# Self-driving research wheelchair

**Who and why**
- University laboratories that test self-driving wheelchairs in real buildings.
- Trials use a lashed test load instead of a rider. The machine must still have a wheelchair's outline: backrest, arm rests, footrests.

**Performance**
- Payload 100 kg, held by 25 mm lashing straps
- 24 V supply, 400 W rated drive power
- At least 4 km/h on the level
- Climbs 8° ramps up to 10 m long, fully loaded; stops and holds on them
- Must not fall over backwards
- 4 hours' driving on a charge
- Measures each driven wheel's travel to 1 mm
- Detects obstacles 1 m ahead of its foremost point

**Size and strength**
- At most 1,250 mm long, 700 mm wide, 1,000 mm high
- Turns round within a 2 m corridor
- At most 100 kg empty
- Each arm pad takes 400 N, each footplate 300 N
- Footrests move out of the way without tools

**Safety and handling**
- Stops if power fails, the computer falls silent, or someone beside or behind it demands it
- Cannot drive while charging
- One person can push it on the level with the power off

**Must fit**
- The laboratory's 24 V, 8 A charger, with XLR plug
- Its single-board computer: 85 × 56 mm, 5 V, 10 W
- All control equipment comes out as one unit, without cutting or unsoldering wires

**Environment**
- Indoors, with door sills and dry paving between buildings

**Making**
- 10 a year, by a small sheet-metal and machining workshop
- No dies or moulds; its press brake cannot close a deep, narrow U

# The design

I size everything at the limits: 100 kg of chair and 100 kg of load. On 8° the slope asks 200 × 9.81 × sin 8° × 0.2 m / 2 = 27 N m of each 400 mm wheel. Rolling resistance at 2% adds 4, so I need 31 N m. Door sills I count as twice the standing load.

**Turning round in two metres**

Car-type steering cannot turn on the spot. Driven wheels amidships can, but need casters at both ends and springing to keep the drive on the floor. I choose two driven rear wheels, 560 mm apart, and two front casters with stems 540 mm ahead of the axle. The chair pivots about the axle's middle, and the footplates' rounded outer front corners sweep a radius of about 873 mm. That makes a 1.75 m circle.

Beams, seat rails and caster stems share two planes, 222 mm either side of the middle, so the main loads run nearly straight down. Each side beam is 60 × 30 × 2 mm steel box. Taken as a cantilever from the drive plate, with 1,000 N at the caster, it sees 1,000 × 335 mm = 335 N m, or 63 MPa on 5,300 mm³. A 22 mm strut below it adds a second path.

Two rollers behind the axle stop a backward fall. They hang 41 mm above the floor and touch after about 11° of tipping. Lower would be safer, but at the foot of an 8° ramp they have only 10 mm left.

**Forty-nine to one, and a way out of it**

A 200 W, 3,000 rpm motor gives 0.64 N m. Walking pace needs about 61 rpm. A worm gear would do it in one stage, but wastes much of the battery and resists being pushed. One spur stage with a 12-tooth, module 1 pinion would need a wheel almost 590 mm across. Two spur stages, 12:100 and 14:82, give 48.8:1. At an assumed 92% efficiency the wheel gets 28 N m, with 75 N m at peak current. The motors lie across the chair, their end caps 46 mm apart.

A spring-applied 2 N m brake on each motor holds 2 × 48.8 = 98 N m at the wheel. That, not the motor, sizes the train. The final pinion carries 16.7 N m / 10.5 mm = 1,590 N, about 240 MPa at the tooth root (16 mm face, Lewis factor 0.28). Case-hardened 16MnCr5 takes that, as its tooth roots endure about 430 MPa. The wheel key sees 93 MPa on its flank.

The wheel is overhung 44 mm from a 6005 bearing, with a 6204 a further 56 mm inboard. The heavier-laden wheel carries about 700 N standing. At 1,400 N the 25 mm shaft sees 62 N m, or 49 MPa with its keyway cut. The 6005 carries 700 × 100 / 56 = 1.25 kN standing, about a tenth of its dynamic rating.

A brake that holds without power also stops anyone pushing the chair. So the first gear runs loose on the countershaft and drives it through a sliding 4 mm cross pin. Lifting a lever presses a rod, moves the pin about 4 mm, clear of the gear's slots, and leaves motor and brake behind. At full brake torque each pin end carries 720 N, or 57 MPa in shear. The price is that a lifted lever also frees the wheel on a slope. A switch at each lever therefore bars driving, and the levers must stay down on ramps. So each rear tyre needs the toggle brake of a hand-pushed wheelchair, set before the lever is lifted and whenever the pusher lets go. Its mount and the travel of its shoe have still to be worked out: the nearest tube, the guard rail, passes 33 mm ahead of the tread, but is only 16 mm thick and bends there. Whether the brake holds 31 N m even on a soft tyre is to be tested.

Twenty gear cases a year do not justify a die, which the workshop rules out anyway, so case and cover are milled from 6061 plate. One dowel locates the cover; the second stands in a slot and only clocks it. The second bearing of each shaft slides in its seat, so tolerances cannot preload it.

**A load where the rider would sit**

The payload stands on a 300 × 240 mm folded aluminium plate, on four pillars above the drive boards. Spread over the 270 mm pillar span, 1,000 N makes 34 N m, or 49 MPa on 690 mm³; a sill doubles that. The pillars stand within 27 mm of the seat bars' centre lines, so the 3 mm deck is bent little. The computer and contactor fill the right side, which puts the load plate's centre 80 mm left of the middle. On a ramp that asks about 4 N m more of the left wheel.

Base, seat frame and back are separate weldments, since one large weldment would be awkward to paint and repair. They go together with 1 mm gaps, which slotted shims fill before the M8 bolts are tightened. Each arm rail is a 22 × 2 mm tube: 400 N at the middle of its 460 mm span gives 46 N m and 80 MPa. The footrests stand on 18 mm pins above the casters. Loosen a clamp, lift 16 mm off a stud, and they swing out or come off.

Flat brackets are laser-cut; aluminium sheets are cut and folded; tubes are bent and notched. Each caster fork is welded from two folded blades, because the brake cannot close it as one U. Footplates and the computer's case are sintered from nylon powder, which needs no mould.

**Power, and losing it**

Two 12 V, 38 Ah batteries sit low ahead of the axle. Current passes a 60 A fuse, a 50 A breaker and a contactor to two drive boards. A stop button by the left push handle and a pull-cord switch on the right side are in series with the contactor's coil. Opening either one drops the power and sets the brakes. The control board is to drop the contactor when the computer falls silent, and a charger that grounds the XLR socket's inhibit pin blocks driving.

Motor, brake, encoder and lever leads climb behind the rear cross member to keyed plugs under the deck. The low sensor's lead unplugs at the sensor. Four plugs and four screws free the deck, which lifts and slides forward with its wiring and uncovers the batteries.

Assembly starts with the painted base. Bench-built drives follow, then struts, anti-tips and casters; then seat frame and back; then arm rests, side plates, wheels and footrests. The low sensor, the batteries and the complete deck go in last.

**Against the brief**

- Payload, 100 kg: met by calculation, with 98 MPa in the load plate over a sill against at least 160 at yield; lashing slots are 30 mm long.
- Supply and power, 24 V and 2 × 200 W: met.
- Speed: 4.6 km/h at rated motor speed; met.
- Ramp: the left wheel needs 35 N m, above the 28 rated but within the 75 peak, for about 8 s. Motor heating is to be tested. Holding is met, 98 N m against about 31; the stopping distance downhill is to be tested.
- Backward fall: rollers fitted; to be tested with a tall load.
- Endurance: 912 Wh, 70% usable, at about 130 W gives 4.9 h; to be tested.
- Wheel travel: 100 lines × 4 × 48.8 = 19,500 counts a turn, or 0.06 mm. But the cross pin's clearances and the gears' backlash let the tyre move about 2 mm each time the drive reverses; missed there. A second encoder must read the wheel hub itself, with at least 1,257 counts a turn for π × 400 mm; room for it is to be found.
- Obstacles: two 2 m sensors reach 1.6 m beyond the footplates, but sit 480 mm high and point 4° upward, so they would miss low objects. A third therefore hangs from the front cross member, 70 mm above the floor, and looks out under the footplates: 478 + 2,000 − 858 = 1,620 mm beyond them. A low object 1 m ahead of the footplates, in line with a drive tyre's outer edge, stands 13° off its axis; the footplates' rear edges stand 14° above it. Whether its beam takes in the one and not the other is to be tested, and so are the upper two. A door sill at that distance lies less than 3° below the low sensor's axis, and an 8° ramp crosses the axis 0.5 m past its foot. Whether either stops the chair, which must cross both, is also to be tested. If any of this fails, the number, height and angle of the sensors must change.
- Size: 1,120 long and 905 high; met. The width is 630 over the pull cord with the casters trailing, and 2 × (222 + 45 + 75) = 684 if both casters swing outward as the chair reverses; met. That is why the casters are only 150 mm across, in long forks: 228 mm ones would make it 762. Door sills, whose height the laboratory must give, and paving joints are to be tested with them. Turning circle 1.75 m; met.
- Mass: estimated at 80 kg, perhaps 90; to be weighed.
- Arm pads: the rails are strong enough, with about 90 MPa at a sleeve's hole against 235 at yield; a push on a pad's outer corner is to be tested. Footplates: with the load at the inner front corner the hanger pin sees about 200 MPa even unlatched, against 345 at yield; the printed plates are to be tested.
- Footrests clear without tools: met.
- Stops and charging lockout: provided in the circuit, except the control board's timeout for a silent computer, which isn't in the model yet and must be designed before release; all to be tested. The laboratory is to be asked whether its charger grounds the inhibit pin; if not, the socket needs a switch that senses the plug.
- Pushing: about 40 N plus gear drag; to be tested. Holding the chair while the levers are up: missed.
- Charger, computer and removable equipment: the XLR socket is rated 8 A, behind a 10 A fuse; the case holds the 85 × 56 mm board, and the converter gives 25 W where it needs 10; the deck comes out whole, by four plugs and four screws; met.

The small casters also spare the pull cord. They sweep 45 + 75 = 120 mm from the stem's axis and clear its loop by about 20; 228 mm ones would reach about 15 mm past it, and could catch it and stop the chair.

One weak spot remains. The left arm pad's two lower settings need the skirt guard taken off, because it would meet the seat bars.

**Not yet fit for release**

The model that follows still lacks the tyre brakes, the hub encoders and the timeout for a silent computer. It is not to be released until all three are put right: without tyre brakes or the timeout it can run into someone, and without hub encoders it misses the brief.

design.py (build123d, millimetres) builds the pieces and their assembly, and ends with product, the parts list, where each made piece names the folder of its shop programs. Its other words: bodies: what moves as one, the first standing still; joins: how the copies of a body hold; joints: a tree, each at 0 in the pose drawn; stops: copies that meet at the end of a range; couples: gears, screws, belts and cables; followers: pushed along until they touch; rolls: how it runs on the floor; springs: their two ends; cables: drawn only; order: each copy with the way it comes from, and how far; show: about six seconds of the product at work; along: threaded on before the wire is fixed; carries: the load of its use; yearly: how many are made in a year; spec: the ratings, loads, sizes and flows of such a product; drives: what moves each axis; tools: tool points with their payload. Part 1 of 5:

FILE: design.py
"""Autonomous research wheelchair: two geared rear drives with freewheel levers, front casters and an equipment deck.

x points forward, y to the rider's left, z up; the origin lies on the floor under the rear axle.
"""
from functools import cache
from math import acos, atan2, cos, degrees, dist, pi, radians, sin, sqrt, tan

from build123d import *


RIGHT, LEFT = SIDES = (-1, 1)
ORIGIN = (0, 0)
UP = (Align.CENTER, Align.CENTER, Align.MIN)
DOWN = (Align.CENTER, Align.CENTER, Align.MAX)


def polar(length, angle, start=ORIGIN):
    return (start[0] + length * cos(radians(angle)), start[1] + length * sin(radians(angle)))


def circle_of(radius, count, first=0, centre=ORIGIN):
    return [polar(radius, first + 360 * k / count, centre) for k in range(count)]


def bearing_to(a, b):
    return degrees(atan2(b[1] - a[1], b[0] - a[0]))


# ---------------------------------------------------------------- standard parts

PITCH = {3: 0.5, 4: 0.7, 5: 0.8, 6: 1, 8: 1.25, 10: 1.5, 12: 1.75}
CLEAR = {3: 3.4, 4: 4.5, 5: 5.5, 6: 6.6, 8: 9, 10: 10.5}
TAP_DRILL = {3: 2.5, 4: 3.3, 5: 4.2, 6: 5, 8: 6.8}
CAP_HEAD = {3: 5.5, 4: 7, 5: 8.5, 6: 10, 8: 13}
BUTTON_HEAD = {4: (7.6, 2.2), 5: (9.5, 2.75), 6: (10.5, 3.3), 8: (14, 4.4)}
HEX_HEAD = {6: (10, 4), 8: (13, 5.3), 10: (16, 6.4)}
LOCK_NUT = {5: (8, 4.7, 6.2), 6: (10, 5.2, 7), 8: (13, 6.8, 9.2), 10: (16, 8.4, 11.4), 12: (18, 10.8, 14.4)}
WASHER = {5: (5.3, 10, 1)}
TAPPING = {2.9: (2.3, 5.5, 2.4), 4.2: (3.3, 8, 3.5), 4.8: (3.8, 9.1, 4)}  # pilot hole, head across, head high
CLINCH = {4: (5.4, 7.9, 2), 5: (6.4, 8.7, 2)}  # hole, body across, body high
BEARING = {6000: (10, 15.1, 26, 8), 6001: (12, 17.1, 28, 8), 6002: (15, 20.4, 32, 9), 6004: (20, 27, 42, 12), 6005: (25, 32, 47, 12),
           6204: (20, 28.6, 47, 14), 6903: (17, 21.2, 30, 7)}  # bore, inner ring, outside, width; all are sealed on both sides (2RS)
LEAD_IN, SEAT_PRESS, SMALL_SEAT_PRESS, JOURNAL_PRESS, PIN_PRESS = 0.5, 0.02, 0.01, 0.01, 0.02
EDGE_BREAK = 0.3  # on milled edges that a hand meets
END_FLOAT, SEAT_SLIDE = 0.2, 0.01  # the second bearing of each shaft slides in its seat, so that no stack of tolerances preloads it

# ---------------------------------------------------------------- base frame

TUBE, TUBE_WALL = 22, 2
CROSS_SLEEVE, CROSS_HOLE = 12, 12.1  # welded through a tube wherever a frame bolt clamps it
FRAME_Y = 222  # beams, rails and caster stems lie in these two planes
CASTER_X = 540
BEAM_H, BEAM_W, BOX_WALL, BOX_R = 60, 30, 2, 3
BEAM_Z, BEAM_FALL, BEAM_LENGTH, BEAM_MITRE = 332, 4, 474, 48
BEAM_NOSE = 12  # the beam ends this far short of the stem
BEAM_IN, BEAM_OUT = FRAME_Y - BEAM_W / 2, FRAME_Y + BEAM_W / 2
PLATE_T, LUG_PLATE_T, BRACKET_T, CAP_T = 6, 4, 3, 3
SHIM_T = 1  # seat frame and back go in with this gap on each side, which shims then fill
BEAM_BOLT = (102, 359)
BEAM_SLEEVE_D, BEAM_SLEEVE_HOLE = 16, 16.1  # welded through the beam, it takes the whole head of that bolt
PLATE_IN = BEAM_IN - PLATE_T
MEMBER_W, MEMBER_H = 30, 40  # cross members
FRONT_MEMBER = (485, 336)
LOW_SONAR_Z, SONAR_CHANNEL = 70, (46, 18)  # looks out under the footplates, from a channel behind the front member
HEAD_D, HEAD_Z, HEAD_H, HEAD_CUP, REFLECTOR_Z = 36, 255, 126, (48, 16), 326
HEAD_SPAN = 72  # from the lower stem bearing to the upper pair
HEAD_SCREW_Z = 371
GUARD_D, GUARD_REACH, GUARD_R, GUARD_ENDS, GUARD_STUB = 16, 62, 32, (-358, -48), -192
LUG_BOLT = (425, 398)  # front seat bracket
POST_BOLTS = [(0, 412), (0, 490)]
STRUT_Y, STRUT_KNEE_X, STRUT_RISE, STRUT_RUN, STRUT_END, STRUT_R = PLATE_IN - TUBE / 2, 190, 31, 265, 16, 66

BATTERY, BATTERY_HANDLE = (197, 165, 170), (20, 130, 28)  # 12 V 38 Ah
BATTERY_Y, POLE_X, POLE_Y, POLE_H, POLE_DEPTH = 84, -72, 55, 8, 10
LUG_T, LUG_REACH, LUG_H = 2, 16, 12
FUSE_STUDS, FUSE_H = [(32, -8), (32, 8)], 22
TRAY_X, TRAY_Z, TRAY_L, TRAY_W, TRAY_H, TRAY_T = 224, 132, 206, 344, 122, 2
TRAY_HANGER, TRAY_HANGER_Y, TRAY_HANGER_Z = (150, 50, 4), 120, 290
MEMBER_X, MEMBER_Z = TRAY_L / 2 + TRAY_HANGER[2] + MEMBER_W / 2, 348
STRAP_X, STRAP_SCREW_Z = 280, (232, 200)
STRAP_W, STRAP_PAD, STRAP_SET = 30, 3, 3
BATTERY_TOP = TRAY_Z + TRAY_T + BATTERY[2]

# ---------------------------------------------------------------- drive wheels

WHEEL_R, TRACK_Y, SPOKE_TURN = 200, 280, 51
TYRE_W, TREAD_BLOCKS = 65, 72
BEAD_R, BEAD_TAPER, FLANGE_R, RIM_HALF, RIM_WALL = 126.6, 0.8, 140, 24, 3.5  # ISO 4249-3 10 inch rim: bead seat 253.2, tapered 5 degrees
WELL_R, WELL_HALF = 118, 11
DISC_R, DISC_T, HUB_R = 137, 6, 29
DISC_STEP, PILOT_PLAY = 2, 0.05  # the disc steps into the rim, and the hub into the disc
WINDOW_R, WINDOW_HALF, WINDOW_MOUTH = 66, 27, 37  # inner edge, its half width, half angle at the rim
VALVE_TURN, VALVE_HOLE_R = -104, 102
VALVE_D, VALVE_HOLE, VALVE_NUT = 7.7, 8.5, (11, 3)  # the inner tube's threaded TR4 valve
DISC_SCREWS, DISC_SINK = circle_of(21, 6, 26), 13.5

# ---------------------------------------------------------------- gearbox: x forward, y up, z outward from its split face

SPLIT_Y = BEAM_IN
FIRST_MODULE, FIRST_PINION, FIRST_TEETH = 1, 12, 100
FINAL_MODULE, FINAL_PINION, FINAL_TEETH = 1.5, 14, 82
SHIFT, BACKLASH = 0.3, 0.1
FIRST_SPAN = FIRST_MODULE * (FIRST_PINION + FIRST_TEETH) / 2
FINAL_SPAN = FINAL_MODULE * (FINAL_PINION + FINAL_TEETH) / 2
MOTOR_SPAN, MOTOR_BEARING = 58, 200
MOTOR = polar(MOTOR_SPAN, MOTOR_BEARING)
COUNTER = polar(FINAL_SPAN, MOTOR_BEARING - degrees(acos((MOTOR_SPAN**2 + FINAL_SPAN**2 - FIRST_SPAN**2) / (2 * MOTOR_SPAN * FINAL_SPAN))))
CASE_LOBES, CASE_WALL = [(ORIGIN, 69), (COUNTER, 58), (MOTOR, 48)], 5
CASE_SCREWS = [polar(74, 44), polar(74, -22), polar(74, -88), polar(63, 100, COUNTER), polar(63, 172, COUNTER), polar(53, 224, MOTOR)]
CASE_DOWELS = [polar(72, 12), polar(61, 136, COUNTER)]
BOSS_R, EAR_R, EAR_T = 7, 12, 12
MOUNT_EARS = [polar(98, angle) for angle in (78, 10, -52)]
TIP_EARS = [polar(62, angle, MOTOR) for angle in (188, 258)]
CASE_RIBS, COVER_RIBS, RIB_W = (75, 30, -15, -60), (90, 30, -30, -90), 6
GASKET_T, GASKET_GAP = 0.5, 0.4  # as cut, and squeezed
CASE_FLOOR, CASE_BACK, CASE_FACE = -20, -26, -38  # inside, outside, top of the bosses
COVER_FLOOR, COVER_BACK, COVER_RIB, COVER_FACE = 23, 28, 37, 46
SEAT_RELIEF = 1.5  # under each bearing, clear of its inner ring
SEAL = (40, 52, 7)  # runs on the wheel hub
SEAL_Z = COVER_FACE - SEAL[2]
NIPPLE_AT = polar(48, 52)  # each gearbox is packed with 60 g of NLGI 1 gear grease
GEAR_BUSH, GEAR_BUSH_Z, BUSH_PRESS, BUSH_JOURNAL = (16, 18, 12), CASE_FLOOR + 0.5, 0.04, 15.97  # ISO 3547 bush on an f7 journal
FIRST_FACE, FIRST_PINION_FACE, FINAL_FACE, FINAL_PINION_FACE = (-17, -7), (-17.5, -6), (5, 21), (4, 22)
FIRST_HOLES, FINAL_HOLES = (circle_of(30, 4, 45), 18), (circle_of(39, 6, 30), 24)
KEY, KEY_DEPTH, KEYWAY, GEAR_KEY_Z, HUB_KEY_Z = (8, 7, 36), 4, 15.8, 3.5, 53.5  # DIN 6885 A: 93 MPa on its flank at the brake's 98 N m
GEAR_HUB_Z, HUB_FLOOR, HUB_WASHER = -16, 74, (13, 30, 6)  # the nut clamps hub, inner ring and gear against the shaft's collar
HUB_Z = COVER_FLOOR + BEARING[6005][3]
HUB_END = TRACK_Y + RIM_HALF - SPLIT_Y

DOG_SHOULDER, DOG_DEPTH, DOG_PIN, DOG_SLOT, DOG_TRAVEL = -3, 3.5, (4, 30), 4.2, 4.7  # freewheel dog
DOG_Z = DOG_SHOULDER - DOG_DEPTH + DOG_PIN[0] / 2
ROD_D, NOSE_D, ROD_TOP, SPRING_FLOOR = 8, 6, -0.5, 18
SPRING_WIRE, SPRING_D, SPRING_COILS, SPRING_FREE = 0.8, 7.4, 8, 26
NOSE_GAP = 0.3  # while the drive is engaged, the turning push rod stands clear of the lever
RAMP_D, RAMP_ANGLE = 18, 31  # the lever's ramp is the point of a 118 degree drill
DETENT_D = 3  # past the ramp's crest the push rod's nose drops 0.4 into this hole
LEVER_TURN, LEVER_SWING, LEVER_T = 172, 22, 5.8
LEVER_ARM, LEVER_GUIDE, LEVER_LENGTH, LEVER_GRIP = 30, 60, 168, 42
LEVER_PIVOT = polar(-LEVER_ARM, LEVER_TURN, COUNTER)
LEVER_POSTS = [LEVER_PIVOT, polar(LEVER_GUIDE, LEVER_TURN, LEVER_PIVOT)]
BUSH_D, BUSH_FLANGE, LEVER_FLOAT = 8, 2, 0.2
SENSOR_AT = polar(112, LEVER_TURN, LEVER_PIVOT)  # an inductive switch sees the lever only while it is right down
SENSOR_LENGTH, SENSOR_GAP, SENSOR_HOLE, SENSOR_NUT = 45, 1, 8.5, (8, 13, 4)

MOTOR_TURN, FIELD_D, FIELD_BORE, FIELD_LENGTH, SPIGOT = 178, 76, 66, 62, 3
ARMATURE_R, AIR_GAP = 27.5, 0.5
TIE_R, TIE_HEAD_BORE = 40.5, 7.5
FIELD_PIN, FIELD_PIN_R, FIELD_PIN_TURN = (3, 10), 36.3, 180  # one at each end of the field clocks the magnets to the brushes
PINION_NECK, MOTOR_SHAFT_END, SHAFT_FLAT = (5, 11), -166, 3
FRONT_SEAT = CASE_FACE + BEARING[6001][3]
HOUSING_Z = CASE_FACE - FIELD_LENGTH
HOUSING_D, HOUSING_H, HOUSING_ROOM, BRUSH_Z, BRUSH_D, TIE_SEAT = 92, 26, 16, -8, 12, -8
BRAKE_Z, BRAKE_D, BRAKE_H, BRAKE_SCREW_R = HOUSING_Z - HOUSING_H, 66, 26, 28
ENCODER_H, ENCODER_SCREWS = 18, circle_of(23, 2, 90)
HOOD_D, HOOD_BORE, HOOD_H, END_CAP_H, END_CAP_T, HOOD_SCREW_R = 89, 82, 32, 26, 3, 36.5
HOOD_POST = (6, HOOD_H + END_CAP_H - END_CAP_T, 8)  # across flats, length, thread
END_CAP_BORE = 80.2  # clears the posts' corners, however they stand once tight
HOOD_HOLE_Z = -18  # brake lead
SMALL_GROMMET, LARGE_GROMMET = (6, 10, 13), (12, 16, 20)  # bore, hole, flange

ROLLER, ROLLER_D, ROLLER_W, ROLLER_BUSH = (-234, -131), 55, 21, 10
TIP_PLATE_T, TIP_ARM_RISE, TIP_ARM_LENGTH, TIP_ARM_W, TIP_ARM_T = 4, 49, 84, 26, 2
TIP_LEVER, TIP_LEVER_RISE, TIP_LEVER_LENGTH = (-197, -43), 18, 62

# ---------------------------------------------------------------- casters: x the way the fork leads, z up from the floor

CASTER_TURN = {RIGHT: 80, LEFT: -60}
CASTER_R, CASTER_W, TRAIL = 75, 50, 45  # small enough to keep the chair within 700 when both casters swing outward
CASTER_BEAD, CASTER_FLANGE, CASTER_HALF, CASTER_HUB, CASTER_WEB = 43, 50, 24, 22, 5  # the seat is turned to suit the tyre
CASTER_RECESS, CASTER_BOLTS = (19, 39), circle_of(29, 4, 45)
FORK_T, FORK_GAP, FORK_TOP, FORK_HALF, FORK_R = 5, 88, 244, 30, 14
STEM_SPIGOT, SPACER_D, STEM_WASHER = 16, 15, (13, 20, 2)
RIM_PILOT = (22, 26, 12)  # a sleeve, shut in between the rim halves, centres them on each other: bore, outside, length

# ---------------------------------------------------------------- seat: x along the rails, z square to them

SEAT_AT, SEAT_LEAN = (20, 450), 4
RAIL_FRONT, RAIL_BACK, RAIL_R = 490, -120, 75
BAR, BAR_X = 35, (58, 381)
BAR_TOP = TUBE / 2 + BAR
LUG_SCREWS = [(x, z) for z in (21, 37) for x in (-25, 0, 25)]
TAB_SCREWS = [(x, -127 - 3 * k) for k, x in enumerate((200, 224, 248))]
SPARE_HOLES = [((107, 21), 6), ((226, 21), 6), ((322, 21), 5), ((408, -15), 11)]
SIDE_T, SIDE_TOP, SIDE_FLANGE = 2, 49, 25
ARM_Z, ARM_BACK, ARM_FRONT, ARM_R, UPRIGHT_X = 163, -16, 466, 44, 6
ARM_HOLES, ARM_SPARE, ARM_HEIGHTS = (87, 233, 320), (50, 172, 201, 382), (0, 16, 32)
UPRIGHT_HOLES, ARM_FOOT_HOLES = (31, 57), (42, 100)
ARM_PLATE = {RIGHT: (55, 246), LEFT: (45, 340)}
ARM_BOLTS = {RIGHT: ARM_HOLES[:2], LEFT: ARM_HOLES[::2]}
ARM_T, ARM_LOW, ARM_TOP, ARM_FLANGE = 3, 122, 216, 36
SKIRT_T, SKIRT_SCREW_Z = 2, 135
PAD_BACK, PAD_LENGTH, PAD_W, PAD_H, PAD_CORNER, PAD_EDGE = 24, {RIGHT: 285, LEFT: 350}, 58, 36, 26, 18
PAD_BOARD, CLOTH_T = 12, 1
PAD_SCREW_IN, PAD_SCREW_Y, PAD_PILOT = 22, FRAME_Y + 8, 3
NOTCH_BACK = 5  # a notched tube ends this far short of the other's axis
CORD_SWITCH, CORD_SWITCH_TURN, CORD_SWITCH_SIZE, CORD_SWITCH_SCREWS = (337, -37), -8, (80, 52, 18), [(-28, 10), (28, 10)]

POST_Y, POST_FOOT, POST_KNEE, POST_RAKE, POST_TOP, POST_R = PLATE_IN - SHIM_T - TUBE / 2, 390, 590, 10, 315, 66
POST_HOLES, CLOTH_SCREWS = (66, 136), (40, 115, 200, 300)
HANDLE_UP, HANDLE_LENGTH, GRIP_D, GRIP_LENGTH = 297, 126, 30, 110
BRACE_UP, BRACE_D, BRACE_DEPTH, BRACE_HALF, BRACE_R = 255, 19, 62, 130, 57
BACK_LOW, BACK_HIGH, BACK_HALF, BACK_SPAN, BACK_SEAM, BACK_T, BACK_SAG = -100, 318, 199, 180, 6, 2, (54, 20)
POCKET_LOW, POCKET_HIGH, POCKET_HALF, POCKET_BULGE = -80, 95, 118, 16
FLAP_LOW, FLAP_HIGH, FLAP_OUT, HEM = 66, 180, 80, 15
STOP_AT, STOP_SHELF, STOP_T, STOP_HOLE = (50, 27, 205), 50, 3, 22.5  # the stop button stands beside the left post, a hand from its grip

# ---------------------------------------------------------------- footrests

HANGER_Z, HANGER_REACH, HANGER_RAKE, HANGER_DROP, HANGER_D, HANGER_WALL = 455, 52, 23, 208, 25, 2.3
SOCKET_D, SOCKET_TOP, PIN_TOP, CLAMP_Z, GUSSET_T = 28, 428, 470, 421, 3
PIN_D, PIN_LENGTH, PIN_PLAY = 18, 44, 0.1
HANGER_KNEE = (CASTER_X + HANGER_REACH, HANGER_Z)
LATCH_Z, LATCH_H, LATCH_T, LATCH_BAR_T, LATCH_X, LATCH_BOLTS = 312, 30, 6, 5, 575, (605, 625)
LATCH_STUD, HOOK_DEPTH = (8, 6, 13, 3.1, 9), 7  # DIN 923 M6: shoulder across and long, head across and high, thread
CLAMP_TURN, CLAMP_OFF, HANGER_LIFT, HANGER_SWING = 360, 6 * 360, 16, 90  # unclamped and lifted off its stud, a footrest swings out or comes off
LEG_D, LEG_WALL, LEG_DROP, LEG_FOOT, LEG_UP, LEG_SCREW = 20, 4, 314, 33, 185, 126
SPINDLE_D, SPINDLE_SPIGOT, BARREL = 16, 12, (13, 110)
END_WASHER, FOOT_SPRING = (8.4, 24, 2), (16.6, 24, 4)
BARREL_FLOOR = 92  # the friction washer's seat
FOOT_TOP, FOOT_T, FOOT_W, FOOT_BACK, FOOT_FRONT = -17, 14, 210, -26, 142

# ---------------------------------------------------------------- deck and equipment

DECK_T, DECK_BACK, DECK_FRONT, DECK_HALF, PANEL_H = 3, 25, 445, 206, 72
DECK_TOP = BAR_TOP + DECK_T
DECK_SCREWS, BAR_NUT_H = [(x, y) for x in BAR_X for y in (-180, 180)], 10
PANEL_Z, BREAKER_Y, CHARGE_Y, LINK_Y, SONAR_Y = -2, -40, 40, -160, {RIGHT: -105, LEFT: 105}  # front panel
PANEL_HOLES = {BREAKER_Y: 22.5, CHARGE_Y: 24.5, LINK_Y: 22.5, SONAR_Y[RIGHT]: 18.5, SONAR_Y[LEFT]: 18.5}
GROMMET_X, GROMMET_Y = 416, (BREAKER_Y, CHARGE_Y, *SONAR_Y.values(), 0)  # the leads of panel and low sonar rise ahead of the front seat bar
BATTERY_SOCKET, DRIVE_SOCKETS = (100, 5), {RIGHT: (100, 70), LEFT: (100, 135)}  # these three plugs, and one at the low sonar, join the deck to the chair
SOCKET_HOLE, SOCKET_H, SOCKET_DEPTH, PLUG_RING, PLUG_DEPTH = 32.5, 12, 20, 9, 52
CONTACTOR, CONTACTOR_EAR = (92, -88), 34
CONVERTER, CONVERTER_EAR = (152, -142), 42
FUSE_HOLDER, FUSE_HOLDER_EAR = (181, -68), 28
CLIP_OUT, CLIP_Y, DECK_CLIPS = 13, {RIGHT: 60, LEFT: 105}, [(230, -33), (320, -33)]  # cable clips
BLOCK, BLOCK_EAR = (150, 5), 30
LOAD_AT, LOAD_PLATE, LOAD_T = (220, 80), (300, 240, 20), 3  # carries the payload over the drive boards
PILLAR, PILLAR_GRID, LASHING_GRID = (10, 60, 12), (270, 210), (160, 204)  # across flats, length, thread; the pillars stand close by the seat bars
BOARD_T, BOARD_R, BOARD_STANDOFF, STANDOFF = 1.6, 3, 8, 12
DRIVE_BOARD, DRIVE_BOARDS = (120, 86), {RIGHT: (245, 20), LEFT: (245, 122)}
HEAT_PAD, HEAT_PAD_X = (36, 56, 5.6), -22  # under each bridge: it leads the heat into the deck
CONTROL_BOARD, CONTROL_AT = (130, 72), (272, -79)
DRIVE_FUSE, FUSE_PEG, FUSE_PEG_D = (25, -35), (6.4, 1.25), 2.4  # an ATO fuse holder and its locating peg
DRIVE_PLUGS = {"power": (40, -35), "motor": (-53, 0), "brake": (42, 38), "signal": (55, 14)}
CONTROL_PLUGS = {"supply": (-59, -17), "coil": (-59, -6), "right stop": (-59, 5), "left stop": (-59, 16), "right encoder": (-47, 30),
                 "left encoder": (-33, 30), "right lever": (-20, 30), "left lever": (-8.5, 30), "right drive": (8, 30), "left drive": (29.5, 30),
                 "inhibit": (45, 30), "right sonar": (59, -12), "left sonar": (59, 2), "low sonar": (59, 16), "computer": (36, -30)}
CASE_AT, CASE_TILT, CASE_SIZE, CASE_Y, CASE_T, STAND_T = (296, 123), -32, (120, 80, 78), -120, 3, 2
CASE_SLOTS = (-8, 8, 26, 46)
CASE_CORNERS = [(x, y) for x in (-54, 54) for y in (-34, 34)]
COMPUTER_X, COMPUTER_SIZE = 14, (85, 56)  # its sockets stand at a window in the case's front end
COMPUTER_HOLES = [(COMPUTER_X + x, y) for x in (-38, 20) for y in (-24.5, 24.5)]
PORTS, PORT_Z, PORT_WINDOW = {"network": (-16, 14), "USB": (0, 13), "serial": (12, 7), "supply": (21, 6)}, 8, (53, 20)  # place and width
STAND_SCREWS = [(245, -142), (345, -142)]

AXLE = Pos(0, 0, WHEEL_R)
BEAM = Pos(CASTER_X, 0, BEAM_Z) * Rot(0, BEAM_FALL, 0)
SEAT = Pos(SEAT_AT[0], 0, SEAT_AT[1]) * Rot(0, -SEAT_LEAN, 0)
BACK = Pos(0, 0, POST_KNEE) * Rot(0, -POST_RAKE, 0)
CLOTH = BACK * Plane((TUBE / 2, 0, 0), x_dir=(0, -1, 0), z_dir=(-1, 0, 0)).location
PANEL = SEAT * Plane((DECK_FRONT, 0, PANEL_Z), x_dir=(0, 1, 0), z_dir=(1, 0, 0)).location
LOW_SONAR = Plane((FRONT_MEMBER[0] - MEMBER_W / 2, 0, LOW_SONAR_Z), x_dir=(0, 1, 0), z_dir=(1, 0, 0)).location
FOOT = Pos(HANGER_KNEE[0], 0, HANGER_KNEE[1]) * Rot(0, -HANGER_RAKE, 0) * Pos(0, 0, -LEG_DROP)
STRUT_BACK = (MOUNT_EARS[2][0], MOUNT_EARS[2][1] + WHEEL_R)
STRUT_KNEE = (STRUT_KNEE_X, STRUT_BACK[1])
STRUT_BOLT = polar(STRUT_RUN, STRUT_RISE, STRUT_KNEE)


# ---------------------------------------------------------------- sketches and features that pieces share

def outline(points, plane=Plane.XY):
    """A closed sketch through corners (x, y); a third number rounds the corner, or chamfers it if negative."""
    cuts = []
    for before, corner, after in zip(points[-1:] + points[:-1], points, points[1:] + points[:1]):
        at, size = Vector(corner[:2]), corner[2] if len(corner) > 2 else 0
        a, b = (Vector(before[:2]) - at).normalized(), (Vector(after[:2]) - at).normalized()
        half = acos(max(-1, min(1, a.dot(b)))) / 2
        back = size / tan(half) if size > 0 else -size
        cuts.append((at + a * back, at + (a + b).normalized() * (size / sin(half) - size) if size > 0 else None, at + b * back))
    with BuildSketch(plane) as sketch:
        with BuildLine():
            for (start, middle, end), following in zip(cuts, cuts[1:] + cuts[:1]):
                if middle is not None:
                    ThreePointArc(start, middle, end)
                elif (end - start).length > 1e-6:
                    Line(start, end)
                if (following[0] - end).length > 1e-6:
                    Line(end, following[0])
        make_face()
    return sketch.sketch


def section(profile):
    """The half section of a round piece, from corners (radius, z)."""
    return outline(profile, Plane.XZ)


def sleeve_profile(bore, outside, length, edge=0.3):
    return [(bore / 2, 0, -edge), (outside / 2, 0, -edge), (outside / 2, length, -edge), (bore / 2, length, -edge)]


def lobes(circles):
    """The outline that a band takes round circles (centre, radius), listed anticlockwise."""
    pairs = list(zip(circles, circles[1:] + circles[:1]))
    normals = [bearing_to(a, b) - degrees(acos((ra - rb) / dist(a, b))) for (a, ra), (b, rb) in pairs]
    with BuildSketch() as sketch:
        with BuildLine():
            for ((a, ra), (b, rb)), normal, before in zip(pairs, normals, normals[-1:] + normals[:-1]):
                CenterArc(a, ra, before, (normal - before) % 360)
                Line(polar(ra, normal, a), polar(rb, normal, b))
        make_face()
    return sketch.sketch


def corners(sketch):
    """The vertices at which the outline of a sketch in the making has a kink."""
    def kinked(vertex):
        a, b = [edge.tangent_at(end) for edge in sketch.edges() for end in (0, 1) if (edge.position_at(end) - Vector(vertex)).length < 1e-4][:2]
        return abs(a.dot(b)) < 0.9995
    return [vertex for vertex in sketch.vertices() if kinked(vertex)]


def slot(a, b, width, mode=Mode.ADD):
    with Locations(((a[0] + b[0]) / 2, (a[1] + b[1]) / 2)):
        SlotCenterToCenter(dist(a, b), width, rotation=bearing_to(a, b), mode=mode)


def bore(d, depth, lead_in=0):
    """A hole down from each current location."""
    Cylinder(d / 2, depth, align=DOWN, mode=Mode.SUBTRACT)
    if lead_in:
        Cone(d / 2, d / 2 + lead_in, lead_in, align=DOWN, mode=Mode.SUBTRACT)


def tapped(d, depth):
    """A blind thread down from each current location, drilled three pitches deeper."""
    bore(d, depth)
    bore(TAP_DRILL[d], depth + 3 * PITCH[d])


def pierce(spots, d, plane=Plane.XY):
    """Holes right through, square to the plane."""
    with Locations(*[plane.location * Pos(*spot) for spot in spots]):
        Cylinder(d / 2, 1000, mode=Mode.SUBTRACT)


def facing(at, normal):
    return Plane(at, z_dir=normal).location


def plate(points, thickness, holes=()):
    """A flat piece; holes are (spots, diameter)."""
    with BuildPart() as piece:
        extrude(outline(points), thickness, dir=(0, 0, 1))
        for spots, d in holes:
            pierce(spots, d)
    return piece.part


def turned(profile):
    with BuildPart() as piece:
        revolve(section(profile), Axis.Z)
    return piece.part


def bent_tube(points, radius, d=TUBE, wall=TUBE_WALL):
    with BuildPart() as piece:
        with BuildLine() as path:
            FilletPolyline(*points, radius=radius)
        with BuildSketch(Plane(points[0], z_dir=Vector(points[1]) - Vector(points[0]))):
            Circle(d / 2)
            Circle(d / 2 - wall, mode=Mode.SUBTRACT)
        sweep(path=path.wire())
    return piece.part


def box_section(w, h, plane):
    with BuildSketch(plane) as sketch:
        RectangleRounded(w, h, BOX_R)
        RectangleRounded(w - 2 * BOX_WALL, h - 2 * BOX_WALL, BOX_R - BOX_WALL, mode=Mode.SUBTRACT)
    return sketch.sketch


def angle_section(leg, foot, t, r, plane):
    """Bent sheet: the outer corner at the origin, the leg along -y and the foot along -x."""
    return outline([(0, -leg), (0, 0, r + t), (-foot, 0), (-foot, -t), (-t, -t, r), (-t, -leg)], plane)


def channel_section(width, leg, t, r, plane):
    """Bent sheet: the outside of the web on y = 0, the legs along -y."""
    a, b = width / 2, width / 2 - t
    return outline([(a, -leg), (a, 0, r + t), (-a, 0, r + t), (-a, -leg), (-b, -leg), (-b, -t, r), (b, -t, r), (b, -leg)], plane)


def mirrored(piece, plane=Plane.XZ):
    with BuildPart() as other:
        add(piece)
        mirror(about=plane, mode=Mode.REPLACE)
    return other.part


def tip_radius(module, teeth, shift):
    return module * (teeth / 2 + 1 + shift)


def tooth_gaps(module, teeth, shift, z):
    """The ring that a hob cuts away at height z: 20 degree involutes, with a tooth on +x."""
    pressure, pitch, tip = radians(20), module * teeth / 2, tip_radius(module, teeth, shift)
    base, root = pitch * cos(pressure), tip - 2.25 * module

    def half(r):
        roll = acos(base / max(r, base))
        return degrees((module * (pi / 2 + 2 * shift * tan(pressure)) - BACKLASH) / (2 * pitch) + tan(pressure) - pressure - tan(roll) + roll)

    over, foot = tip + 0.1, max(base, root + 0.3 * module)
    flank = [(r, half(r)) for r in (foot, 0.6 * foot + 0.4 * over, over)]
    heel, edges = half(foot) + degrees(0.2 * module / root), []
    for k in range(teeth):
        turn, following = 360 * k / teeth, 360 * (k + 1) / teeth
        rise, fall = [[(*polar(r, turn + s * a), z) for r, a in flank] for s in SIDES]
        floor = [rise[2], fall[2], fall[0], (*polar(root, turn + heel), z), (*polar(root, following - heel), z), (*polar(foot, following - flank[0][1]), z)]
        edges += [Edge.make_three_point_arc(*rise), Edge.make_line(*floor[:2]), Edge.make_three_point_arc(*fall[::-1]),
                  *map(Edge.make_line, floor[2:], floor[3:])]
    return Face(Wire.make_circle(tip + 2, Plane.XY.offset(z)), [Wire(edges)])


def mesh_turn(turn, teeth, centre, other_teeth, other_centre):
    """The angle at which a gear stands in mesh with one that stands at turn."""
    line = bearing_to(centre, other_centre)
    return line + 180 - 180 / other_teeth - (turn - line) * teeth % 360 / other_teeth


COUNTER_TURN = mesh_turn(SPOKE_TURN, FINAL_TEETH, ORIGIN, FINAL_PINION, COUNTER)
ROTOR_TURN = mesh_turn(COUNTER_TURN, FIRST_TEETH, COUNTER, FIRST_PINION, MOTOR)


# ---------------------------------------------------------------- base frame

HEAD_IN_BEAM = BEAM.inverse() * Pos(CASTER_X, 0, BEAM_Z)
BOLT_IN_BEAM = (BEAM.inverse() * Pos(BEAM_BOLT[0], 0, BEAM_BOLT[1])).position
TAB_IN_BEAM = [(BEAM.inverse() * SEAT * Pos(x, 0, z)).position for x, z in TAB_SCREWS]
BEAM_TAIL = Plane((-BEAM_LENGTH, 0, 0), x_dir=(0, 1, 0), z_dir=(-cos(radians(BEAM_MITRE)), 0, sin(radians(BEAM_MITRE))))


def make_side_beam():
    with BuildPart() as piece:
        extrude(box_section(BEAM_W, BEAM_H, Plane.YZ.offset(-BEAM_NOSE)), -BEAM_LENGTH - BEAM_H)
        split(bisect_by=BEAM_TAIL, keep=Keep.BOTTOM)
        with Locations(HEAD_IN_BEAM):
            Cylinder(HEAD_D / 2, 2 * BEAM_H, mode=Mode.SUBTRACT)
        pierce([(spot.X, spot.Z) for spot in TAB_IN_BEAM], TAPPING[4.2][0], Plane.XZ)  # in both walls, so that one beam serves both sides
        pierce([(BOLT_IN_BEAM.X, BOLT_IN_BEAM.Z)], BEAM_SLEEVE_HOLE, Plane.XZ)
    return piece.part


def make_beam_cap():
    a, b = BEAM_W / 2 - 1, BEAM_H / 2 / cos(radians(BEAM_MITRE)) - 1.5
    return plate([(-a, -b, 2), (a, -b, 2), (a, b, 2), (-a, b, 2)], CAP_T)


def box_length(w, h, length):
    with BuildPart() as piece:
        extrude(box_section(w, h, Plane.XZ), length / 2, both=True)
    return piece.part


def make_cross_member():
    return box_length(MEMBER_W, MEMBER_H, 2 * BEAM_IN)


def make_rear_member():
    return box_length(MEMBER_W, MEMBER_H, 2 * PLATE_IN)


def make_sonar_bracket():
    """A channel welded to the back of the front cross member; its origin is the low sonar's hole."""
    low, high = -17, FRONT_MEMBER[1] + 14 - LOW_SONAR_Z
    with BuildPart() as piece:
        extrude(channel_section(*SONAR_CHANNEL, DECK_T, DECK_T, Plane.XZ.offset(-low)), high - low, dir=(0, 1, 0))
        pierce([ORIGIN], PANEL_HOLES[SONAR_Y[LEFT]])
    return piece.part


BOLT_IN_PLATE = (BEAM_BOLT[0], BEAM_BOLT[1] - WHEEL_R)


def make_drive_plate():
    """Carries the gearbox, the rear of the seat frame and the back post; its origin is the axle."""
    with BuildPart() as piece:
        with BuildSketch():
            add(outline([(-28, 310, 10), (-28, 122, 10), (0, 108), (0, 0), (40, -94, 8), (78, -94, 12), (124, -10, 30), (124, 44, 20), (205, 82, 12),
                         (205, 178, 5), (105, 186), (30, 222, 20), (30, 310, 10)]))
            Circle(83, mode=Mode.SUBTRACT)  # room for the gear case
            with Locations((150, 100), (55, 135)):
                Circle(16, mode=Mode.SUBTRACT)  # lightening holes
        extrude(amount=PLATE_T)
        pierce(MOUNT_EARS + [(x, z - WHEEL_R) for x, z in POST_BOLTS], CLEAR[8])
        pierce([BOLT_IN_PLATE], 8)
    return piece.part


def make_front_lug():
    """Holds the strut below the beam and the seat frame above it; its origin is the strut's bolt."""
    seat = (LUG_BOLT[0] - STRUT_BOLT[0], LUG_BOLT[1] - STRUT_BOLT[1])
    return plate([(-16, -18, 14), (16, -18, 14), (36, 50, 20), (seat[0] + 18, seat[1] + 18, 12), (seat[0] - 18, seat[1] + 18, 12), (-34, 50, 20)],
                 PLATE_T, [([ORIGIN, seat], CLEAR[8])])


LOW_BEARING, TOP_BEARING = BEARING[6004], BEARING[6903]  # a 6004 in the head's cup, and two 6903 above it
LOW_SEAT_R, SMALL_SEAT_R = [(BEARING[number][2] - SMALL_SEAT_PRESS) / 2 for number in (6004, 6000)]
TOP_SEAT_R = (TOP_BEARING[2] + SEAT_SLIDE) / 2
CASTER_HEAD = [(LOW_SEAT_R, 0, -LEAD_IN), (HEAD_CUP[0] / 2, 0, -1), (HEAD_CUP[0] / 2, HEAD_CUP[1], 5), (HEAD_D / 2, HEAD_CUP[1] + 6, 3),
               (HEAD_D / 2, HEAD_H, -0.5), (TOP_SEAT_R, HEAD_H, -LEAD_IN), (TOP_SEAT_R, HEAD_SPAN), (13, HEAD_SPAN), (13, LOW_BEARING[3] + SEAT_RELIEF),
               (LOW_SEAT_R - 3, LOW_BEARING[3] + SEAT_RELIEF), (LOW_SEAT_R - 3, LOW_BEARING[3]), (LOW_SEAT_R, LOW_BEARING[3])]


def make_caster_head():
    with BuildPart() as piece:
        revolve(section(CASTER_HEAD), Axis.Z)
        with Locations(facing((HEAD_D / 2, 0, HEAD_SCREW_Z - HEAD_Z), (1, 0, 0))):
            bore(CLEAR[6], HEAD_D / 2)
    return piece.part


def make_latch_ear():
    """Welded to the caster head; its origin is the stud that the footrest hooks on."""
    back = CASTER_X + HEAD_D / 2 - LATCH_X
    return plate([(back, -LATCH_H / 2), (10, -LATCH_H / 2, 8), (10, LATCH_H / 2, 8), (back, LATCH_H / 2)], LATCH_T, [([ORIGIN], 6)])


GUARD_PATH = [(GUARD_ENDS[0], 0, 0), (GUARD_ENDS[0], 0, GUARD_REACH), (GUARD_ENDS[1], 0, GUARD_REACH), (GUARD_ENDS[1], 0, 0)]


def make_guard_rail():
    return bent_tube(GUARD_PATH, GUARD_R, GUARD_D)


def make_guard_stub():
    """Props the middle of the guard rail."""
    with BuildPart() as piece:
        add(tube_length(GUARD_REACH - NOTCH_BACK + 1, d=GUARD_D))
        notch((0, 0, GUARD_REACH), (1, 0, 0), GUARD_D)
    return piece.part


STRUT_HOLES = [(STRUT_BACK[0] - STRUT_KNEE_X, 0), polar(STRUT_RUN, STRUT_RISE)]
STRUT_PATH = [(STRUT_HOLES[0][0] - STRUT_END, 0, 0), (0, 0, 0), (polar(STRUT_RUN + STRUT_END, STRUT_RISE)[0], 0, polar(STRUT_RUN + STRUT_END, STRUT_RISE)[1])]


def make_strut():
    with BuildPart() as piece:
        add(bent_tube(STRUT_PATH, STRUT_R))
        pierce(STRUT_HOLES, CROSS_HOLE, Plane.XZ)
    return piece.part


BOLT_SLEEVE, ARM_SLEEVE = sleeve_profile(8.5, CROSS_SLEEVE, TUBE), sleeve_profile(CLEAR[6], CROSS_SLEEVE, TUBE)
BEAM_SLEEVE = sleeve_profile(8.5, BEAM_SLEEVE_D, BEAM_W)


def make_bolt_sleeve():
    return turned(BOLT_SLEEVE)


def make_arm_sleeve():
    return turned(ARM_SLEEVE)


def make_beam_sleeve():
    return turned(BEAM_SLEEVE)


def make_frame_shim():
    """Slides on to its screw, toward +x."""
    half = CLEAR[8] / 2
    return plate([(-24, -9, 3), (9, -9, 1), (9, -half, -1.5), (-half, -half, 4), (-half, half, 4), (9, half, -1.5), (9, 9, 1), (-24, 9, 3)], SHIM_T)


def make_battery_tray():
    """A folded pan; its corners stay open as drains."""
    corner = 2 * TRAY_T + 1
    with BuildPart() as piece:
        extrude(channel_section(TRAY_W, TRAY_H, TRAY_T, TRAY_T, Plane(ORIGIN, x_dir=(0, -1, 0), z_dir=(1, 0, 0))), TRAY_L / 2 - corner, both=True)
        extrude(channel_section(TRAY_L, TRAY_H, TRAY_T, TRAY_T, Plane(ORIGIN, x_dir=(1, 0, 0), z_dir=(0, 1, 0))), TRAY_W / 2 - corner, both=True)
        pierce([(STRAP_X - TRAY_X, z - TRAY_Z) for z in STRAP_SCREW_Z], CLINCH[5][0], Plane.XZ)
    return piece.part


def make_tray_hanger():
    a, b = TRAY_HANGER[0] / 2, TRAY_HANGER[1] / 2
    return plate([(-a, -b, 3), (a, -b, 3), (a, b, 3), (-a, b, 3)], TRAY_HANGER[2])


STRAP_TOP = BATTERY_TOP + STRAP_PAD - 0.5 + TRAY_T  # the pad is squeezed by 0.5


def make_battery_strap():
    drops = [STRAP_TOP - z for z in STRAP_SCREW_Z]
    with BuildPart() as piece:
        extrude(channel_section(TRAY_W + 2 * TRAY_T, max(drops) + 10, TRAY_T, TRAY_T, Plane.YZ), STRAP_W / 2, both=True)
        with BuildSketch(Plane.XZ):  # the slots take up the batteries' height
            for drop in drops:
                slot((0, -drop - STRAP_SET), (0, -drop + STRAP_SET), CLEAR[5])
        extrude(amount=TRAY_W, both=True, mode=Mode.SUBTRACT)
    return piece.part


def make_strap_pad():
    a, b = STRAP_W / 2 - 1, BATTERY_Y + BATTERY[1] / 2 - 8
    return plate([(-a, -b, 3), (a, -b, 3), (a, b, 3), (-a, b, 3)], STRAP_PAD)


def make_battery():
    with BuildPart() as piece:
        with BuildSketch():
            RectangleRounded(*BATTERY[:2], 6)
        extrude(amount=BATTERY[2])
        with BuildSketch(Plane.YZ.shift_origin((0, 0, BATTERY[2]))):  # the carrying handle
            RectangleRounded(BATTERY_HANDLE[1], 2 * BATTERY_HANDLE[2], 16)
            RectangleRounded(BATTERY_HANDLE[1] - 8, 2 * BATTERY_HANDLE[2] - 8, 12, mode=Mode.SUBTRACT)
        extrude(amount=BATTERY_HANDLE[0] / 2, both=True)
        with Locations(*[(POLE_X, s * POLE_Y, BATTERY[2]) for s in SIDES]):
            Cylinder(8, POLE_H, align=UP)
        with Locations(*[(POLE_X, s * POLE_Y, BATTERY[2] + POLE_H) for s in SIDES]):
            bore(6, POLE_DEPTH)
    return piece.part


def make_pole_lug():
    with BuildPart() as piece:
        with BuildSketch():
            slot(ORIGIN, (LUG_REACH, 0), 13)
        extrude(amount=LUG_T)
        with Locations((LUG_REACH, 0)):
            Cylinder(4, LUG_H, align=UP)
        pierce([ORIGIN], CLEAR[6])
    return piece.part


def make_battery_fuse():
    """Bolts on the plus pole; one stud for the main lead, one for the charging lead."""
    with BuildPart() as piece:
        add(make_pole_lug())
        with Locations((FUSE_STUDS[0][0] - 2, 0)):
            Box(40, 30, FUSE_H - 6, align=UP)
        with Locations(*FUSE_STUDS):
            Cylinder(3, FUSE_H, align=UP)
    return piece.part


# ---------------------------------------------------------------- gearbox

@cache
def case_sketch(inset=0):
    return lobes([(centre, r - inset) for centre, r in CASE_LOBES])


def flange_sketch(*ears):
    """The split face: the case with its bosses, and ears that each span a group of spots."""
    with BuildSketch() as sketch:
        add(case_sketch())
        with Locations(*CASE_SCREWS, *CASE_DOWELS):
            Circle(BOSS_R)
        for spots in ears:
            add(lobes([(spot, EAR_R) for spot in spots]))
        fillet(corners(sketch), 6.5)
    return sketch.sketch


@cache
def case_flange():
    return flange_sketch([MOTOR, *TIP_EARS], [COUNTER, SENSOR_AT])


@cache
def cover_flange():
    return flange_sketch(*[[ORIGIN, ear] for ear in MOUNT_EARS])


@cache
def case_bosses():
    """Motor flange, bearing bosses, lever pad and ribs on the inboard side."""
    with BuildSketch() as sketch:
        Circle(30)
        with Locations(MOTOR):
            Circle(HOUSING_D / 2)
        slot(*LEVER_POSTS, 42)
        for angle in CASE_RIBS:
            slot(ORIGIN, polar(61, angle), RIB_W)
        fillet(corners(sketch), 4.5)
    return sketch.sketch


@cache
def cover_bosses():
    with BuildSketch() as sketch:
        Circle(34)
        slot(ORIGIN, COUNTER, 44)
        for angle in COVER_RIBS:
            slot(ORIGIN, polar(61, angle), RIB_W)
        fillet(corners(sketch), 4.5)
    return sketch.sketch


CASE_SEATS, COVER_SEATS = [[(ORIGIN, BEARING[number]), (COUNTER, BEARING[6002])] for number in (6204, 6005)]
TIE_BOLTS = circle_of(TIE_R, 3, MOTOR_TURN, MOTOR)
FIELD_PIN_AT = polar(FIELD_PIN_R, MOTOR_TURN + FIELD_PIN_TURN, MOTOR)
SPIGOT_D, SPIGOT_BORE, PINION_HOLE, NOSE_HOLE, DOWEL, SEAL_BOSS_R, SEAL_LIP = FIELD_BORE - 0.1, 60, 22, NOSE_D + 0.2, (4, 14), 31, 43
TIE_DEPTH, LEVER_DEPTH, DOWEL_DEPTH = 12, 11, 8
DOWEL_SLOT, DOWEL_FLOAT = 4.02, 0.5  # the first dowel locates the cover; the second only clocks it, in a slot that points at the first
DOWEL_SLOT_ENDS = [polar(s * DOWEL_FLOAT, bearing_to(*CASE_DOWELS), CASE_DOWELS[1]) for s in SIDES]


@cache
def make_right_gear_case():
    """The inboard half: takes the motor, the lever and the inner bearings."""
    with BuildPart() as piece:
        extrude(Plane.XY.offset(-GASKET_GAP) * case_flange(), -CASE_BACK - GASKET_GAP, dir=(0, 0, -1))
        extrude(Plane.XY.offset(CASE_BACK) * case_bosses(), CASE_BACK - CASE_FACE, dir=(0, 0, -1))
        extrude(case_sketch(CASE_WALL), -CASE_FLOOR, dir=(0, 0, -1), mode=Mode.SUBTRACT)
        with BuildSketch(Plane((*MOTOR, CASE_FACE))):
            Circle(SPIGOT_D / 2)
            Circle(SPIGOT_BORE / 2, mode=Mode.SUBTRACT)
        extrude(amount=-SPIGOT)
        for centre, (_, _, outside, width) in CASE_SEATS:
            with Locations((*centre, CASE_FLOOR)):
                bore(outside - SEAT_PRESS, width, LEAD_IN)
                bore(outside - 6, width + SEAT_RELIEF)
        with Locations(facing((*MOTOR, CASE_FACE), (0, 0, -1))):
            bore(BEARING[6001][2] - SEAT_PRESS, BEARING[6001][3], LEAD_IN)
        pierce([MOTOR], PINION_HOLE)
        pierce([COUNTER], NOSE_HOLE)
        pierce(CASE_SCREWS, CLEAR[5])
        pierce(TIP_EARS, 8)
        pierce([SENSOR_AT], SENSOR_HOLE)
        pierce([NIPPLE_AT], 6)
        with Locations(*[(*spot, -GASKET_GAP) for spot in CASE_DOWELS]):
            bore(DOWEL[0] - PIN_PRESS, DOWEL_DEPTH)
        with Locations(facing((*FIELD_PIN_AT, CASE_FACE), (0, 0, -1))):
            bore(FIELD_PIN[0] - PIN_PRESS, DOWEL_DEPTH)
        for spots, d, depth in ((TIE_BOLTS, 4, TIE_DEPTH), (LEVER_POSTS, 5, LEVER_DEPTH)):
            with Locations(*[facing((*spot, CASE_FACE), (0, 0, -1)) for spot in spots]):
                tapped(d, depth)
    return piece.part


def make_left_gear_case():
    return mirrored(make_right_gear_case())


@cache
def make_right_gear_cover():
    """The outboard half: its three ears bolt to the frame."""
    with BuildPart() as piece:
        extrude(cover_flange(), EAR_T, dir=(0, 0, 1))
        extrude(case_sketch(), COVER_BACK, dir=(0, 0, 1))
        extrude(cover_bosses(), COVER_RIB, dir=(0, 0, 1))
        Cylinder(SEAL_BOSS_R, COVER_FACE, align=UP)
        extrude(case_sketch(CASE_WALL), COVER_FLOOR, dir=(0, 0, 1), mode=Mode.SUBTRACT)
        for centre, (_, _, outside, width) in COVER_SEATS:
            with Locations(facing((*centre, COVER_FLOOR), (0, 0, -1))):
                bore(outside + SEAT_SLIDE, width + END_FLOAT, LEAD_IN)
                bore(outside - 6, width + END_FLOAT + SEAT_RELIEF)
        with Locations((0, 0, COVER_FACE)):
            bore(SEAL[1], SEAL[2], LEAD_IN)
        pierce([ORIGIN], SEAL_LIP)
        pierce(CASE_SCREWS, 5)
        pierce(MOUNT_EARS, CLEAR[8])
        with Locations(facing((*CASE_DOWELS[0], 0), (0, 0, -1))):
            bore(DOWEL[0], DOWEL_DEPTH)
        with BuildSketch():
            slot(*DOWEL_SLOT_ENDS, DOWEL_SLOT)
        extrude(amount=DOWEL_DEPTH, mode=Mode.SUBTRACT)
    return piece.part


def make_left_gear_cover():
    return mirrored(make_right_gear_cover())


def make_gasket():
    with BuildPart() as piece:
        extrude(flange_sketch(), GASKET_T, dir=(0, 0, 1))
        extrude(case_sketch(CASE_WALL), GASKET_T, dir=(0, 0, 1), mode=Mode.SUBTRACT)
        pierce(CASE_SCREWS, CLEAR[5])
        pierce(CASE_DOWELS, DOWEL[0] + 0.2)
    return piece.part


INNER_R, SHAFT_R, COUNTER_R, PINION_R, TAIL_R = [(BEARING[number][0] + JOURNAL_PRESS) / 2 for number in (6204, 6005, 6002, 6001, 6000)]
HUB_BORE, CLAMP_R = BEARING[6005][0], 15.5  # gear and hub bear on the inner ring out to this radius
HUB_SEAT_R, KEY_FLOOR = HUB_BORE / 2 - 0.01, HUB_BORE / 2 - KEY_DEPTH
WHEEL_SHAFT = [(0, CASE_FLOOR - BEARING[6204][3]), (INNER_R, CASE_FLOOR - BEARING[6204][3], -LEAD_IN), (INNER_R, CASE_FLOOR), (13.5, CASE_FLOOR),
               (13.5, CASE_FLOOR + 0.5), (17, CASE_FLOOR + 0.5, -0.3), (17, GEAR_HUB_Z, -0.3), (SHAFT_R, GEAR_HUB_Z), (SHAFT_R, HUB_Z),
               (HUB_SEAT_R, HUB_Z + 0.5), (HUB_SEAT_R, HUB_FLOOR - 1, -LEAD_IN), (4.8, HUB_FLOOR - 1), (4.8, HUB_FLOOR + 2.5), (6, HUB_FLOOR + 2.5),
               (6, HUB_END - 1, -1.2), (0, HUB_END - 1)]


def make_wheel_shaft():
    with BuildPart() as piece:
        revolve(section(WHEEL_SHAFT), Axis.Z)
        for z in (GEAR_KEY_Z, HUB_KEY_Z):
            with BuildSketch(Plane((KEY_FLOOR, 0, z), x_dir=(0, 0, 1), z_dir=(1, 0, 0))):
                SlotOverall(KEY[2], KEY[0])
            extrude(amount=KEY[1], mode=Mode.SUBTRACT)
    return piece.part


def make_key():
    with BuildPart() as piece:
        with BuildSketch():
            SlotOverall(KEY[2], KEY[0])
        extrude(amount=KEY[1])
    return piece.part


def keyway():
    with Locations((KEYWAY / 2, 0)):
        Box(KEYWAY, KEY[0], 400, mode=Mode.SUBTRACT)


FINAL_TIP, FIRST_TIP = tip_radius(FINAL_MODULE, FINAL_TEETH, -SHIFT), tip_radius(FIRST_MODULE, FIRST_TEETH, -SHIFT)
FINAL_BORE, FIRST_BORE, DOG_R = 25.03, 16.3, DOG_PIN[1] / 2 + 1
FINAL_GEAR = [(FINAL_BORE / 2, GEAR_HUB_Z, -LEAD_IN), (20, GEAR_HUB_Z, -0.5), (20, FINAL_FACE[0], 1), (FINAL_TIP, FINAL_FACE[0], -0.3),
              (FINAL_TIP, FINAL_FACE[1], -0.3), (CLAMP_R + 3, FINAL_FACE[1]), (CLAMP_R, COVER_FLOOR), (FINAL_BORE / 2, COVER_FLOOR, -LEAD_IN)]

FIRST_GEAR = [(FIRST_BORE / 2, GEAR_BUSH_Z + GEAR_BUSH[2]), (GEAR_BUSH[1] / 2, GEAR_BUSH_Z + GEAR_BUSH[2]),
              (GEAR_BUSH[1] / 2, CASE_FLOOR + 0.1, -0.3), (10.2, CASE_FLOOR + 0.1), (13, FIRST_FACE[0]),
              (FIRST_TIP, FIRST_FACE[0], -0.3), (FIRST_TIP, FIRST_FACE[1], -0.3), (DOG_R, FIRST_FACE[1]), (DOG_R, DOG_SHOULDER), (FIRST_BORE / 2, DOG_SHOULDER, -0.2)]


def make_final_gear():
    with BuildPart() as piece:
        revolve(section(FINAL_GEAR), Axis.Z)
        extrude(tooth_gaps(FINAL_MODULE, FINAL_TEETH, -SHIFT, FINAL_FACE[0]), FINAL_FACE[1] - FINAL_FACE[0], dir=(0, 0, 1), mode=Mode.SUBTRACT)
        pierce(*FINAL_HOLES)
        keyway()
    return piece.part


def make_first_gear():
    """Runs loose on the countershaft, and drives it by the cross pin that lies in a slot of its hub."""
    with BuildPart() as piece:
        revolve(section(FIRST_GEAR), Axis.Z)
        extrude(tooth_gaps(FIRST_MODULE, FIRST_TEETH, -SHIFT, FIRST_FACE[0]), FIRST_FACE[1] - FIRST_FACE[0], dir=(0, 0, 1), mode=Mode.SUBTRACT)
        pierce(*FIRST_HOLES)
        with Locations(Pos(0, 0, DOG_SHOULDER), Pos(0, 0, DOG_SHOULDER) * Rot(0, 0, 90)):
            Box(2 * DOG_R + 2, DOG_SLOT, DOG_DEPTH, align=DOWN, mode=Mode.SUBTRACT)
    return piece.part


COUNTER_ENDS = (CASE_FLOOR - BEARING[6002][3], COVER_FLOOR + BEARING[6002][3])
ROD_BORE, COUNTER_TIP = ROD_D + 0.1, tip_radius(FINAL_MODULE, FINAL_PINION, SHIFT)
COUNTERSHAFT = [(ROD_BORE / 2, COUNTER_ENDS[0]), (COUNTER_R, COUNTER_ENDS[0], -LEAD_IN), (COUNTER_R, CASE_FLOOR),
                (BUSH_JOURNAL / 2, CASE_FLOOR), (BUSH_JOURNAL / 2, DOG_SHOULDER), (9, DOG_SHOULDER),
                (9, FINAL_PINION_FACE[0]), (COUNTER_TIP, FINAL_PINION_FACE[0], -0.3), (COUNTER_TIP, FINAL_PINION_FACE[1], -0.3),
                (9, FINAL_PINION_FACE[1]), (9, COVER_FLOOR), (COUNTER_R, COVER_FLOOR), (COUNTER_R, COUNTER_ENDS[1], -LEAD_IN), (0, COUNTER_ENDS[1]),
                (0, SPRING_FLOOR), (ROD_BORE / 2, SPRING_FLOOR)]
DOG_WINDOW = (DOG_Z - 0.2, DOG_Z + DOG_TRAVEL - (DOG_SLOT - DOG_PIN[0]) / 2)


def make_countershaft():
    with BuildPart() as piece:
        revolve(section(COUNTERSHAFT), Axis.Z)
        extrude(tooth_gaps(FINAL_MODULE, FINAL_PINION, SHIFT, FINAL_PINION_FACE[0]), FINAL_PINION_FACE[1] - FINAL_PINION_FACE[0], dir=(0, 0, 1),
                mode=Mode.SUBTRACT)
        with BuildSketch(Plane.YZ):
            slot((0, DOG_WINDOW[0]), (0, DOG_WINDOW[1]), DOG_SLOT)
        extrude(amount=10, both=True, mode=Mode.SUBTRACT)
    return piece.part


RAMP_DEPTH = RAMP_D / 2 * tan(radians(RAMP_ANGLE))
ROD_TIP = CASE_FACE - RAMP_DEPTH + NOSE_GAP + NOSE_D / 2 * (1 / cos(radians(RAMP_ANGLE)) - 1)
PUSH_ROD = [(0, ROD_TIP), (NOSE_D / 2, ROD_TIP, NOSE_D / 2), (NOSE_D / 2, COUNTER_ENDS[0] + 1), (ROD_D / 2, COUNTER_ENDS[0] + 1, -0.3),
            (ROD_D / 2, ROD_TOP, -0.3), (0, ROD_TOP)]


def make_push_rod():
    with BuildPart() as piece:
        revolve(section(PUSH_ROD), Axis.Z)
        pierce([(0, DOG_Z)], DOG_PIN[0] - PIN_PRESS, Plane.YZ)
    return piece.part


def make_dog_spring():
    with BuildPart() as piece:
        with BuildSketch():
            Circle(SPRING_D / 2)
            Circle(SPRING_D / 2 - SPRING_WIRE, mode=Mode.SUBTRACT)
        extrude(amount=SPRING_FLOOR - ROD_TOP)
    return piece.part


LEVER_BLADE, PIVOT_BORE = 10, BUSH_D + 0.1
LEVER_DETENTS = [polar(LEVER_ARM, angle) for angle in (0, LEVER_SWING)]


@cache
def make_right_lever():
    """Lifted, its ramp presses the push rod in and frees the wheel. At its upper stop it stays in a detent; let go on the ramp, the rod's spring throws it back."""
    half = LEVER_BLADE / 2
    with BuildPart() as piece:
        with BuildSketch():
            add(outline([(-10, -10, 9), (LEVER_GUIDE + 12, -10, 8), (LEVER_GUIDE + 22, -half, 10), (LEVER_LENGTH, -half, 2), (LEVER_LENGTH, half, 2),
                         (LEVER_GUIDE + 18, half, 8), (LEVER_GUIDE + 5, 33, 10), (LEVER_GUIDE - 11, 31, 8), (LEVER_ARM + 2, 17, 20), (-10, 9, 9)]))
            SlotArc(Edge.make_circle(LEVER_GUIDE, start_angle=0, end_angle=LEVER_SWING), BUSH_D + 0.2, mode=Mode.SUBTRACT)
        extrude(amount=-LEVER_T)
        pierce([ORIGIN], PIVOT_BORE)
        pierce(LEVER_DETENTS, DETENT_D)
        with Locations((LEVER_ARM, 0)):
            Cone(0, RAMP_D / 2, RAMP_DEPTH, align=DOWN, mode=Mode.SUBTRACT)
    return piece.part


def make_left_lever():
    return mirrored(make_right_lever())


BUSH_LENGTH = LEVER_T + LEVER_FLOAT
LEVER_BUSH = [(CLEAR[5] / 2 - 0.15, 0), (BUSH_D / 2, 0), (BUSH_D / 2, BUSH_LENGTH), (8, BUSH_LENGTH), (8, BUSH_LENGTH + BUSH_FLANGE, -0.3),
              (CLEAR[5] / 2 - 0.15, BUSH_LENGTH + BUSH_FLANGE)]


def make_lever_bush():
    return turned(LEVER_BUSH)


def make_lever_grip():
    with BuildPart() as piece:
        with BuildSketch(Plane.YZ):
            RectangleRounded(LEVER_BLADE + 5, LEVER_T + 5, 4)
        extrude(amount=-LEVER_GRIP)
        extrude(piece.faces().sort_by(Axis.X)[-1], 5)
        fillet(piece.faces().sort_by(Axis.X)[-1].edges(), 3.5)
        Box(LEVER_GRIP, LEVER_BLADE - 0.3, LEVER_T - 0.2, align=(Align.MAX, Align.CENTER, Align.CENTER), mode=Mode.SUBTRACT)
    return piece.part


def make_lever_sensor():
    """Its face is the origin."""
    return turned([(0, 0), (4, 0, -0.4), (4, SENSOR_LENGTH - 3), (2.5, SENSOR_LENGTH), (0, SENSOR_LENGTH)])


def make_grease_nipple():
    with BuildPart() as piece:
        with BuildSketch():
            RegularPolygon(3.5, 6, major_radius=False)
        extrude(amount=3)
        revolve(section([(0, -5.5), (3, -5.5, -0.5), (3, 3), (2.2, 3), (2.2, 6), (3.3, 7.5, 1), (2.2, 10), (0, 10)]), Axis.Z)
    return piece.part
